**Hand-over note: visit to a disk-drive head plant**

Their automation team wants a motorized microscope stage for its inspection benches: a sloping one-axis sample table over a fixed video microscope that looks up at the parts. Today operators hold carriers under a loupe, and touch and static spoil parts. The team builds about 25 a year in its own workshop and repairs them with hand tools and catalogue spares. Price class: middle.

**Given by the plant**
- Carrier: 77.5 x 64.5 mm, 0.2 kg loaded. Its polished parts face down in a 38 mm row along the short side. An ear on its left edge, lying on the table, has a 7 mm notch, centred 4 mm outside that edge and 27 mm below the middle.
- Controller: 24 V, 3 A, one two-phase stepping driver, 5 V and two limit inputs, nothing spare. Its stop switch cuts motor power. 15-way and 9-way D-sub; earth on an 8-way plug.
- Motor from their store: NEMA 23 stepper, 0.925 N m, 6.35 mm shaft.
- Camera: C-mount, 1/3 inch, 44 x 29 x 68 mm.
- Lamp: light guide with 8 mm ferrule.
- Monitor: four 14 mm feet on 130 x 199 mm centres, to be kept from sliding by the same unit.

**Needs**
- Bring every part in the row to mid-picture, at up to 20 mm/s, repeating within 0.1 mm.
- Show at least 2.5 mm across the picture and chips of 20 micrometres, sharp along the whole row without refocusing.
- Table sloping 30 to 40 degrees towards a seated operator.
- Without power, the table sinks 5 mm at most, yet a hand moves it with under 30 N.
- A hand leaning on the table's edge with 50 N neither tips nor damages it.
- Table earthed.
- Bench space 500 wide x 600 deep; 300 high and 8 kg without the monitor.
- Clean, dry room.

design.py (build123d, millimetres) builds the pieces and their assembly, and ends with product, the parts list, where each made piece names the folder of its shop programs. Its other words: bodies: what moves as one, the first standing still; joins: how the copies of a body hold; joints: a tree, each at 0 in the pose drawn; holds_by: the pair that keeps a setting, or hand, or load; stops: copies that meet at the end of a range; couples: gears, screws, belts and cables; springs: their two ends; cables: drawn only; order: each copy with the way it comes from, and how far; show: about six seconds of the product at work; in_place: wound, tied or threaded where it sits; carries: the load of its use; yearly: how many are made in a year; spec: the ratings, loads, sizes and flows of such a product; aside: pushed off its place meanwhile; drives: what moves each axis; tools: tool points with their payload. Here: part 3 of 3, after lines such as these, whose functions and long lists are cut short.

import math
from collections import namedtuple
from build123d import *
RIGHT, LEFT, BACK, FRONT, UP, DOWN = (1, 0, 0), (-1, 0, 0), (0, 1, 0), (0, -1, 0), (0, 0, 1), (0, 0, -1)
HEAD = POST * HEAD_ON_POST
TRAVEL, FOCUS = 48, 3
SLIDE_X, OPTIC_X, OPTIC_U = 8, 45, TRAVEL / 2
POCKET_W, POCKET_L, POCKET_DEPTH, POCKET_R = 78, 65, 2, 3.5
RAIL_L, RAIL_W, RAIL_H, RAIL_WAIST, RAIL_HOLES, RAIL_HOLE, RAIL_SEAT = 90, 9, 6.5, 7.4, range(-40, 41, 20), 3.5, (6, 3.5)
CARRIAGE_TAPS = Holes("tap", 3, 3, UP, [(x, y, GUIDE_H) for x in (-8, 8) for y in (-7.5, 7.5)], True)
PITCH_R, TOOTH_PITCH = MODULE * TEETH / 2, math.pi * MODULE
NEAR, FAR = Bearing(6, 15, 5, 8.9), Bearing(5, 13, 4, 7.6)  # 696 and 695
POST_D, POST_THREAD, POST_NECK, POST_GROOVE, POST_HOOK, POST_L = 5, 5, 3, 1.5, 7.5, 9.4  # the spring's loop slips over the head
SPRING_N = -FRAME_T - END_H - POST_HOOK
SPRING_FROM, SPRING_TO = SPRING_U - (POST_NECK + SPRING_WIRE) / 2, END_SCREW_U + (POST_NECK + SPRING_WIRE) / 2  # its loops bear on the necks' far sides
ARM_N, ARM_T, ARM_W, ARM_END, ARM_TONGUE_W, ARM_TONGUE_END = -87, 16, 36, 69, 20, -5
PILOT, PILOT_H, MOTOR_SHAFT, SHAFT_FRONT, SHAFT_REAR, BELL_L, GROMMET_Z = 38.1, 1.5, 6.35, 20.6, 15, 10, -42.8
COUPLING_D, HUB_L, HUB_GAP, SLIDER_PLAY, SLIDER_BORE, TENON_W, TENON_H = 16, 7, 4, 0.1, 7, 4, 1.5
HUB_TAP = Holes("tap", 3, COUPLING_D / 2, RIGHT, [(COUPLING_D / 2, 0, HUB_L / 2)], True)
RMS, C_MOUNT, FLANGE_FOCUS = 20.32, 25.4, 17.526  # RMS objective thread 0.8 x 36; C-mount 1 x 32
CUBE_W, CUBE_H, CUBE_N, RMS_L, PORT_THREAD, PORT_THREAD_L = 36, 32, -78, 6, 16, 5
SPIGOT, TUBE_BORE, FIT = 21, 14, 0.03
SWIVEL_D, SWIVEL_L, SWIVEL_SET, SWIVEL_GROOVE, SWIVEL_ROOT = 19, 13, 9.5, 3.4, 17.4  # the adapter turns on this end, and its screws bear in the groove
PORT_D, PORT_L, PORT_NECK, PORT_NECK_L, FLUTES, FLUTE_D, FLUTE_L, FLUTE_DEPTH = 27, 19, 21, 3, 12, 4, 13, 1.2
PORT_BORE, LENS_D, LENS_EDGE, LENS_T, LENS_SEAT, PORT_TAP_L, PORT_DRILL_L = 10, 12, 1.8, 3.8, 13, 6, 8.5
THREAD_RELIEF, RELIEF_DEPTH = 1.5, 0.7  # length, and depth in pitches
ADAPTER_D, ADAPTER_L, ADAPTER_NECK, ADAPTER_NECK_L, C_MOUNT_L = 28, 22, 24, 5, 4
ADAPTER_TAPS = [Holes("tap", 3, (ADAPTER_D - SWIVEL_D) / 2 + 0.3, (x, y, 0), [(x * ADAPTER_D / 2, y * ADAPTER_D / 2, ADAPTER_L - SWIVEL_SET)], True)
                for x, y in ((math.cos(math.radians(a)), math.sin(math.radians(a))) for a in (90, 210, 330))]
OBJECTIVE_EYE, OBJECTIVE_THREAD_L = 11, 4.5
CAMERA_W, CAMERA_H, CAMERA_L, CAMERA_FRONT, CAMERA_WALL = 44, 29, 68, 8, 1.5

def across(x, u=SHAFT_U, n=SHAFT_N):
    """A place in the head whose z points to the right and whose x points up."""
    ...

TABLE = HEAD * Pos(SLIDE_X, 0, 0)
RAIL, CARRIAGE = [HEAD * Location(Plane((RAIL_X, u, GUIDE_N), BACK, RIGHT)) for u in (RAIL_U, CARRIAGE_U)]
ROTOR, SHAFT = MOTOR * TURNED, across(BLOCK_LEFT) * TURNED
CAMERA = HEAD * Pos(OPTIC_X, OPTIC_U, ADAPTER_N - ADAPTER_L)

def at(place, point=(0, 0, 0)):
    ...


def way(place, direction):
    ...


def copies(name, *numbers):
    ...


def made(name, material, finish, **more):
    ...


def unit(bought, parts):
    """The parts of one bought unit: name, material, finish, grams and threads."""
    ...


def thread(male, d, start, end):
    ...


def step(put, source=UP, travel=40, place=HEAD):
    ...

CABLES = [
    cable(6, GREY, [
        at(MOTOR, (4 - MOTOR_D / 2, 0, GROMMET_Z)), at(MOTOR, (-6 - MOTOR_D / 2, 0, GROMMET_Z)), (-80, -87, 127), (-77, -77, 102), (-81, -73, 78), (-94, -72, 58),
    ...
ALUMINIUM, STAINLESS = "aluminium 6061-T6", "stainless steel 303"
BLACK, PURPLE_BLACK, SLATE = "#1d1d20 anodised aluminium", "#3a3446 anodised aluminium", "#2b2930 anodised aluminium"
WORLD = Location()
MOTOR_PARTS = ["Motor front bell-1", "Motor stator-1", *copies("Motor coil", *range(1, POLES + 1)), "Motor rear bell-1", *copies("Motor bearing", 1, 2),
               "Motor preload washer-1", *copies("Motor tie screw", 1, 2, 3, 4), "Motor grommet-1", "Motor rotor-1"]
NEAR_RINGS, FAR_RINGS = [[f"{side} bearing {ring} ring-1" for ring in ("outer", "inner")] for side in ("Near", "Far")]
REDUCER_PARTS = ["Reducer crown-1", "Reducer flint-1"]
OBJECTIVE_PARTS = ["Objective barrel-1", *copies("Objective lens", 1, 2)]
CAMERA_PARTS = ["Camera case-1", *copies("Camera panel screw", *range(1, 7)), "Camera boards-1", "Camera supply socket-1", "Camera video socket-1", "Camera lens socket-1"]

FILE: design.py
LIMIT_PLUG_PARTS = ["Limit plug hood-1", *copies("Limit plug hood screw", 1, 2), *copies("Limit plug jack screw", 1, 2), "Limit plug shell-1", "Limit plug insert-1"]

product = {
    "name": "Motorized microscope stage",
    "yearly": 25,
    "pieces": {
        **made("Base", ALUMINIUM, BLACK), **made("Post", ALUMINIUM, BLACK), **made("Head block", ALUMINIUM, SLATE),
        **made("Motor bracket", ALUMINIUM, BLACK), **made("Cover", ALUMINIUM, BLACK),
        **made("Sample frame", ALUMINIUM, PURPLE_BLACK), **made("Carrier pin", STAINLESS, "stainless steel"),
        **made("Slide beam", ALUMINIUM, SLATE), **made("Pinion shaft", STAINLESS, "stainless steel"),
        **made("End block", ALUMINIUM, SLATE), **made("End plate", "aluminium 5052-H32", SLATE),
        **made("Stop pad", "rubber NBR", "black rubber"),
        **made("Spring post", STAINLESS, "stainless steel", threads=[thread(True, 3, (0, 0, -THREAD_RELIEF), (0, 0, -POST_THREAD))]),
        **made("Preload spring", "stainless steel 304", "stainless steel"),
        **made("Bearing retainer", "stainless steel 304", "stainless steel"), **made("Side plate", "stainless steel 304", "stainless steel"),
        **made("Drag lining", "cork", "cork"), **made("Drag disc", "stainless steel 304", "stainless steel"),
        **made("Drag spring", "stainless steel 304", "stainless steel"),
        **made("Flag", "steel DC01", "blackened steel"), **made("Sensor tab", "mild steel S235", "blackened steel"),
        **made("Sensor bar", ALUMINIUM, BLACK), **made("Limit board", "FR4", "green plastic"), **made("Clamp arm", "brass C360", "brass"),
        **made("Optical block", ALUMINIUM, "#353535 anodised aluminium", threads=[
            thread(False, RMS, (0, 0, CUBE_H), (0, 0, CUBE_H - RMS_L)),
            thread(False, PORT_THREAD, (CUBE_W / 2, 0, CUBE_H / 2), (SPIGOT / 2, 0, CUBE_H / 2))]),
        **made("Tube", ALUMINIUM, "aluminium", inside="black paint"),  # matt, against the light that passes the half mirror
        **made("Camera adapter", "brass C360", "nickel", inside="black paint", threads=[thread(True, C_MOUNT, (0, 0, -THREAD_RELIEF), (0, 0, -C_MOUNT_L))]),
        **made("Port barrel", ALUMINIUM, BLACK, threads=[
            thread(True, PORT_THREAD, (0, 0, -THREAD_RELIEF), (0, 0, -PORT_THREAD_L)),
            thread(False, PORT_THREAD, (0, 0, PORT_L), (0, 0, PORT_L - PORT_TAP_L))]),
        **made("Port cap", ALUMINIUM, BLACK, threads=[thread(True, PORT_THREAD, (0, 0, -THREAD_RELIEF), (0, 0, -PORT_THREAD_L))]),
        **unit("hybrid stepper motor NEMA 23, round 56 x 48, double shaft 6.35, 1.8 deg, 2.1 A, 0.925 N m", [
            ("Motor front bell", "die-cast aluminium", "aluminium", 46), ("Motor stator", "laminated steel", "black paint", 270),
            ("Motor coil", "copper", "copper", 5.5), ("Motor rear bell", "die-cast aluminium", "aluminium", 50),
            ("Motor bearing", "bearing steel", "ground steel", 8), ("Motor preload washer", "spring steel", "blackened steel", 0.4),
            ("Motor tie screw", "steel", "zinc steel", 3), ("Motor grommet", "rubber", "black rubber", 0.3),
            ("Motor rotor", "steel", "ground steel", 125)]),
        **unit("profile rail and carriage miniature 9, long, 90 long, light preload, 2.55 kN", [
            ("Guide rail", "bearing steel", "ground steel", 34),
            ("Guide carriage", "bearing steel", "ground steel", 26, *[thread(False, 3, (x, y, z), (x, y, z - CARRIAGE_TAPS.depth)) for x, y, z in CARRIAGE_TAPS.at])]),
        **unit("rack module 0.5, 5 x 12, stainless, cut to 70 and drilled to order", [("Rack", STAINLESS, "stainless steel", 30)]),
        **unit("spur gear module 0.5, 24 teeth, 5 wide, bore 6 H7", [("Pinion", "brass C360", "brass", 3.6)]),
        **unit("shim ring 6 x 8 x 1", [("Pinion shim", "stainless steel", "stainless steel", 0.2)]),
        **unit("Oldham coupling 16 x 18, bores 6.35 and 6, no backlash, 1.6 N m", [
            *[(name, "aluminium", BLACK, 3.3, thread(False, 3, HUB_TAP.at[0], (d / 2, 0, HUB_L / 2))) for name, d in (("Coupling motor hub", MOTOR_SHAFT), ("Coupling shaft hub", NEAR.bore))],
            ("Coupling slider", "acetal (POM)", "black plastic", 0.7)]),
        **unit("slotted photo sensor 5 mm, 5 V 15 mA, NPN output on while lit, with plug", [("Photo sensor", "PBT", "black plastic", 3), ("Sensor plug", "PA66", "black plastic", 0.2)]),
        **unit("JST PH connector, 4 ways, 2 A", [("Cable header", "PA66", "white plastic", 0.3), ("Cable plug", "PA66", "white plastic", 0.2)]),
        **unit("JST PH connector, 3 ways, 2 A", [("Lead header", "PA66", "white plastic", 0.2), ("Lead plug", "PA66", "white plastic", 0.2)]),
        **unit("crimp ring terminal M3, red, 0.5-1.5 mm2, with insulation grip, neck bent", [("Ring terminal", "copper, tinned", "tin", 0.4), ("Terminal sleeve", "pvc", "#c8372d plastic", 0.1)]),
        **unit("serrated lock washer DIN 6798 A 3.2", [("Earth washer", "spring steel", "zinc steel", 0.05)]),
        **unit("solder tag M5, straight", [("Solder tag", "brass, tinned", "tin", 0.19)]),
        **unit("round spacer M3 x 4, bore 3.2, outside 6, nylon", [("Board spacer", "pa6", "white plastic", 0.1)]),
        **unit("nylon P-clip 4.8 mm, 10 wide, M4", [("Cable clip", "pa6", "white plastic", 0.6)]),
        **unit("nylon P-clip 3 mm, 10 wide, M4, black", [("Earth clip", "pa6", "black plastic", 0.5)]),
        **unit("nylon tie strap 3.6 wide, closed round the hank", [("Cable tie", "pa66", "#e6e2d0 plastic", 1)]),
        **unit("D-sub socket 15 ways with hood, 5 A", [
            ("Motor plug hood", "ABS", "#96968c plastic", 9), ("Motor plug shell", "steel", "nickel", 5), ("Motor plug insert", "PBT", "white plastic", 3)]),
        **unit("D-sub plug 9 ways with metallized hood, 5 A", [
            ("Limit plug hood", "ABS", "#c9ccd4 plastic", 14), ("Limit plug shell", "steel", "nickel", 4), ("Limit plug insert", "PBT", "black plastic", 2),
            ("Limit plug hood screw", "steel", "nickel", 0.14), ("Limit plug jack screw", "steel", "nickel", 1.3)]),
        **unit("rectangular multiway plug, 8 ways, 10 A", [("Earth plug", "PA66", "black plastic", 25)]),  # its contacts aren't drawn
        **unit("microscope objective 4x, aperture 0.10, RMS thread, 45 mm parfocal, 150 mm from shoulder to image", [
            ("Objective barrel", "brass", "nickel", 42, thread(True, RMS, (0, 0, 0), (0, 0, -OBJECTIVE_THREAD_L))), ("Objective lens", "glass", "clear", 0.6)]),
        **unit("plate beam splitter 50:50, elliptical 18 x 25.4 x 1", [("Half mirror", "glass", "clear", 0.9)]),
        **unit("achromatic doublet 12.5 mm, f 50 mm, coated 400-700 nm", [("Reducer crown", "glass", "clear", 0.53), ("Reducer flint", "glass", "clear", 0.49)]),
        **unit("condenser lens 12 across, focal length 20", [("Condenser lens", "glass", "clear", 0.8)]),
        **unit("CCD video camera 1/3 inch, 44 x 29 x 68, C-mount, 12 V 1.6 W, with right-angle BNC and supply leads", [
            ("Camera case", "aluminium", "#34363c paint", 85, thread(False, C_MOUNT, (0, 0, 0), (0, 0, -CAMERA_FRONT))), ("Camera boards", "FR4", "green plastic", 32),
            ("Camera supply socket", "brass", "nickel", 5), ("Camera video socket", "brass", "nickel", 5), ("Camera lens socket", "brass", "nickel", 3),
            ("Camera panel screw", "steel", "nickel", 0.08)]),
        **{name: {"bought": size, "finish": "stainless steel"} for name, size in {
            "Foot screw": "ISO10642 M6x20", "Dowel": "ISO2338 4x16", "Head screw": "ISO4762 M6x35",
            "Rail screw": "ISO4762 M3x8", "Carriage screw": "ISO4762 M3x8", "Rack screw": "ISO4762 M3x10",
            "Frame screw": "ISO4762 M3x10", "Plate screw": "ISO4762 M3x8", "Flag screw": "ISO4762 M2.5x6",
            "Retainer screw": "ISO4762 M3x6", "Coupling screw": "ISO4026 M3x5", "Bracket screw": "ISO4762 M4x40", "Motor screw": "ISO4762 M5x12",
            "Washer": "ISO7089 M3", "Cover screw": "ISO4762 M3x8", "Tab screw": "ISO4762 M3x10", "Bar screw": "ISO4762 M3x20",
            "Lower sensor screw": "ISO4762 M2.5x16", "Upper sensor screw": "ISO4762 M2.5x20",
            "Board screw": "ISO4762 M3x12", "Clip screw": "ISO4762 M4x10", "Earth screw": "ISO4762 M3x14", "Arm washer": "ISO7089 M6",
            "Arm screw": "ISO4762 M6x30", "Arm set screw": "ISO4026 M4x16", "Pinch screw": "ISO4762 M4x30", "Block set screw": "ISO4026 M4x6",
            "Port set screw": "ISO4026 M2.5x8", "Swivel screw": "ISO4026 M3x5", "Clip washer": "ISO7089 M4",
            "Near bearing outer ring": "BEARING 696", "Near bearing inner ring": "BEARING 696",
            "Far bearing outer ring": "BEARING 695", "Far bearing inner ring": "BEARING 695"}.items()},
    },
    "bodies": {
        "stand": ["Base-1"],
        "table": [
            "Sample frame-1", "Carrier pin-1", "Slide beam-1", "Rack-1", *copies("Rack screw", 1, 2), "Guide rail-1", *copies("Rail screw", 1, 2, 3, 4, 5),
            *copies("Frame screw", *range(1, 7)), *copies("End block", 1, 2), *copies("End plate", 1, 2), *copies("Plate screw", 1, 2, 3, 4),
            *copies("Stop pad", 1, 2, 3, 4), "Flag-1", *copies("Flag screw", 1, 2), "Spring post-2",
            "Earth washer-1", "Ring terminal-1", "Terminal sleeve-1", "Earth screw-1"],
        "rotor": [
            "Motor rotor-1", "Drag disc-1", "Drag spring-1", "Coupling motor hub-1", "Coupling slider-1", "Coupling shaft hub-1", *copies("Coupling screw", 1, 2),
            "Pinion shaft-1", "Pinion-1", "Pinion shim-1", NEAR_RINGS[1], FAR_RINGS[1]],
        "optics": [
            "Tube-1", "Half mirror-1", *REDUCER_PARTS, "Optical block-1", "Block set screw-1", *OBJECTIVE_PARTS,
            "Port barrel-1", "Condenser lens-1", "Port cap-1", "Port set screw-1"],
        "camera": ["Camera adapter-1", *copies("Swivel screw", 1, 2, 3), *CAMERA_PARTS],
    },

    "joins": [
        # Dowels are m6 in H7, tapped in by hand, and shut in between two blind holes
        *[[name, "Base-1", "press"] for name in copies("Dowel", 1, 2)], *[[name, "Head block-1", "press"] for name in copies("Dowel", 3, 4, 5, 6)],
        ["Carrier pin-1", "Sample frame-1", "press"], *[[f"Stop pad-{k}", f"End block-{(k + 1) // 2}", "glue"] for k in (1, 2, 3, 4)],
        ["Pinion-1", "Pinion shaft-1", "press"], *[[rings[1], "Pinion shaft-1", "glue"] for rings in (NEAR_RINGS, FAR_RINGS)],
        ["Drag lining-1", "Motor front bell-1", "glue"],
        ["Half mirror-1", "Tube-1", "glue"], ["Reducer crown-1", "Tube-1", "glue"], ["Condenser lens-1", "Port barrel-1", "glue"],
        *[[name, "Limit board-1", "solder"] for name in ("Cable header-1", *copies("Lead header", 1, 2))],
    ],
    "joints": [
        {"name": "travel", "type": "slide", "on": "stand", "moves": "table", "at": at(CARRIAGE, (0, 0, RAIL_H / 2)), "axis": way(HEAD, BACK), "range": [0, TRAVEL]},
        {"name": "motor", "type": "hinge", "on": "stand", "moves": "rotor", "at": at(across(SLIDE_X)), "axis": list(RIGHT)},
        {"name": "focus", "type": "slide", "on": "stand", "moves": "optics", "at": at(HEAD, (OPTIC_X, OPTIC_U, ARM_N - ARM_T / 2)), "axis": way(HEAD, UP),
         "range": [-FOCUS, FOCUS], "holds_by": ["Clamp arm-1", "Tube-1"]},
        {"name": "swivel", "type": "hinge", "on": "optics", "moves": "camera", "at": at(CAMERA, (0, 0, ADAPTER_L - SWIVEL_SET)), "axis": way(HEAD, UP),
         "holds_by": ["Swivel screw-1", "Tube-1"]},
    ],
    "stops": [
        {"joint": "travel", "at": 0, "between": ["Stop pad-1", "Head block-1"]}, {"joint": "travel", "at": TRAVEL, "between": ["Stop pad-3", "Head block-1"]},
        {"joint": "focus", "at": -FOCUS, "between": ["Tube-1", "Clamp arm-1"]}, {"joint": "focus", "at": FOCUS, "between": ["Camera adapter-1", "Clamp arm-1"]},
    ],
    # The motor drives the table; the ratio is stated from the table's side
    "couples": [{"follows": "motor", "drive": "travel", "ratio": -math.degrees(1 / PITCH_R), "between": ["Pinion-1", "Rack-1"]}],
    # At half the motor's current: 0.3 N m running and 0.46 N m holding, less 0.05 of drag, at the 6 mm pitch radius, less a tenth for the mesh; peak is that at standstill.
    # Without current the drag's 8 N stand against 4.2 N of table, load and spring: a downward move at full speed ends within 0.1 mm
    "drives": [{"joint": "travel", "by": ["Motor stator-1", "Motor rotor-1"], "rated": 37, "peak": 62, "speed": 20}],
    "tools": [{"on": "Sample frame-1", "at": at(HEAD, (OPTIC_X, 0, -POCKET_DEPTH)), "payload_kg": 0.2}],
    "carries": [{"on": ["Sample frame-1"], "newtons": 2}],
    "springs": [{"copy": "Preload spring-1", "from": ["stand", at(TABLE, (0, SPRING_FROM, SPRING_N))], "to": ["table", at(TABLE, (0, SPRING_TO, SPRING_N))]}],
    # Rails, all from the controller, whose stop switch cuts the 24 V:
    #   24 V 3 A, microstepping driver: both phases of the motor at 1.05 A, half its rating, by the 6 mm cable and the 15-way socket, two contacts a lead
    #   5 V 0.1 A: limit board J1 by the 5 mm cable and the 9-way plug (1 supply, 2 common, 3 upper limit, 4 lower limit and home);
    #   earth: the sample frame, through a serrated washer and the ring terminal, by the green lead and the black multiway plug
    #   12 V 0.2 A and 75 ohm video: the camera's own sockets, by its right-angle leads, as straight plugs have no room over the base;
    #     their plugs, 14.5 across and 27 long at most, go on with the focus at its top; these leads aren't drawn
    # The cores inside the grey cables and the lower sensor's lead aren't drawn one by one
    "cables": CABLES,
    "order": [
        {"put": ["Base-1"]}, step(copies("Dowel", 1, 2), place=WORLD), step("Post-1", place=WORLD), step(copies("Foot screw", 1, 2, 3, 4), DOWN, place=WORLD),
        {"group": "table", "steps": [
            {"put": ["Sample frame-1"]}, step("Carrier pin-1"), step("Slide beam-1", DOWN), step(copies("Frame screw", 4, 5, 6)),
            step("Rack-1", DOWN), step(copies("Rack screw", 1, 2), LEFT),
            step(["Guide rail-1", "Guide carriage-1"], DOWN), step(copies("Rail screw", 1, 2, 3), RIGHT),
            {**step(copies("Rail screw", 4, 5), RIGHT), "aside": {"Guide carriage-1": way(HEAD, (0, -TRAVEL, 0))}},
            step("End block-1", BACK), step("End block-2", FRONT), step(copies("Frame screw", 1, 2, 3)), step(copies("Stop pad", 1, 2, 3, 4), DOWN),
            step("End plate-1", BACK), step(copies("Plate screw", 1, 2), BACK), step("End plate-2", FRONT), step(copies("Plate screw", 3, 4), FRONT),
            step("Flag-1", LEFT), step(copies("Flag screw", 1, 2), LEFT),
            step("Earth washer-1"), step(["Ring terminal-1", "Terminal sleeve-1"]), step("Earth screw-1")]},
        {"group": "shaft", "steps": [{"put": ["Pinion shaft-1"]}, step("Pinion-1", LEFT), step("Pinion shim-1", LEFT), step(NEAR_RINGS, LEFT)]},
        {"group": "motor", "steps": [
            {"put": MOTOR_PARTS}, step("Drag lining-1", RIGHT), step("Drag disc-1", RIGHT), step("Drag spring-1", RIGHT),
            step("Coupling motor hub-1", RIGHT), step("Coupling screw-1", RIGHT, place=ROTOR)]},
        {"group": "bracket", "steps": [
            {"put": ["Motor bracket-1"]}, step("Sensor tab-1", RIGHT), step(copies("Tab screw", 1, 2), RIGHT), step("Sensor bar-1", RIGHT), step(copies("Bar screw", 1, 2), RIGHT),
            step("Clip washer-1", DOWN), step("Earth clip-1", DOWN), step("Clip screw-2", DOWN)]},
        {"group": "board", "steps": [
            {"put": ["Limit board-1"]}, step(["Cable header-1", "Cable plug-1"], LEFT), *[step([f"Lead header-{k}", f"Lead plug-{k}"], LEFT) for k in (1, 2)]]},
        {"group": "head", "steps": [
            {"put": ["Head block-1"]}, step(copies("Dowel", 3, 4), FRONT), step(copies("Dowel", 5, 6), LEFT), step("Spring post-1"),
            step("Preload spring-1"), step("@table"), step("Spring post-2", DOWN), step("@shaft", LEFT, 60), step(FAR_RINGS, RIGHT),
            step("Side plate-1", RIGHT, 10), step(copies("Carriage screw", 1, 2, 3, 4), RIGHT),
            step("Bearing retainer-1", LEFT), step(copies("Retainer screw", 1, 2), LEFT),
            step("Coupling shaft hub-1", LEFT), step("Coupling screw-2", RIGHT, place=ROTOR), step("Coupling slider-1", LEFT),
            step("@bracket", LEFT), step(copies("Bracket screw", 1, 2), LEFT, 60),
            step(copies("Board spacer", 1, 2), LEFT), step("@board", LEFT), step(copies("Board screw", 1, 2), LEFT),
            step("@motor", LEFT), step("Solder tag-1", LEFT), step(copies("Motor screw", 1, 2, 3, 4), LEFT, 70)]},
        step("Cable clip-1", BACK), step("Clip screw-1", BACK), step("@head", BACK, 140), step(copies("Head screw", 1, 2), FRONT, 80),
        {"group": "optics", "steps": [
            {"put": ["Tube-1"]}, step(REDUCER_PARTS, DOWN), step("Half mirror-1"), step("Optical block-1"), step("Block set screw-1", LEFT), step(OBJECTIVE_PARTS),
            step("Port barrel-1", RIGHT), step("Condenser lens-1", RIGHT), step("Port cap-1", RIGHT), step("Port set screw-1", DOWN)]},
        {"group": "microscope", "steps": [
            {"put": ["Clamp arm-1"]}, step("@optics"), step("Pinch screw-1", FRONT), step("Camera adapter-1", DOWN),
            *[step(f"Swivel screw-{k}", tap.face, 10) for k, tap in enumerate(ADAPTER_TAPS, 1)], step(CAMERA_PARTS, DOWN)]},
        step("@microscope", RIGHT, 60), step("Arm washer-1", DOWN, 15), step("Arm screw-1", DOWN), step(copies("Arm set screw", 1, 2), BACK),
        step(["Photo sensor-1", "Sensor plug-1"], FRONT), step(copies("Lower sensor screw", 1, 2), RIGHT, 17),
        step(["Photo sensor-2", "Sensor plug-2"], BACK), step(copies("Upper sensor screw", 1, 2)),
        step("Cover-1"), step(copies("Washer", 1, 2)), step(copies("Cover screw", 1, 2)),
        step(["Motor plug hood-1", "Motor plug shell-1", "Motor plug insert-1"], place=WORLD),
        step(LIMIT_PLUG_PARTS, place=WORLD), step("Earth plug-1", place=WORLD),
        {"put": ["Cable tie-1"], "in_place": "tied"},
    ],
    "show": [
        {"move": {"focus": 1.5, "swivel": 20}, "seconds": 0.5}, {"move": {"focus": 0, "swivel": 0}, "seconds": 0.5},
        *[{"move": {"travel": TRAVEL * k / 4}, "seconds": 0.7} for k in (1, 2, 3, 4)], {"move": {"travel": 0}, "seconds": 2.5, "steady": True},
    ],
    "spec": {"grams": 6500, "volts": 24, "mates": [["Motor bracket-1", "NEMA 23"]]},
}
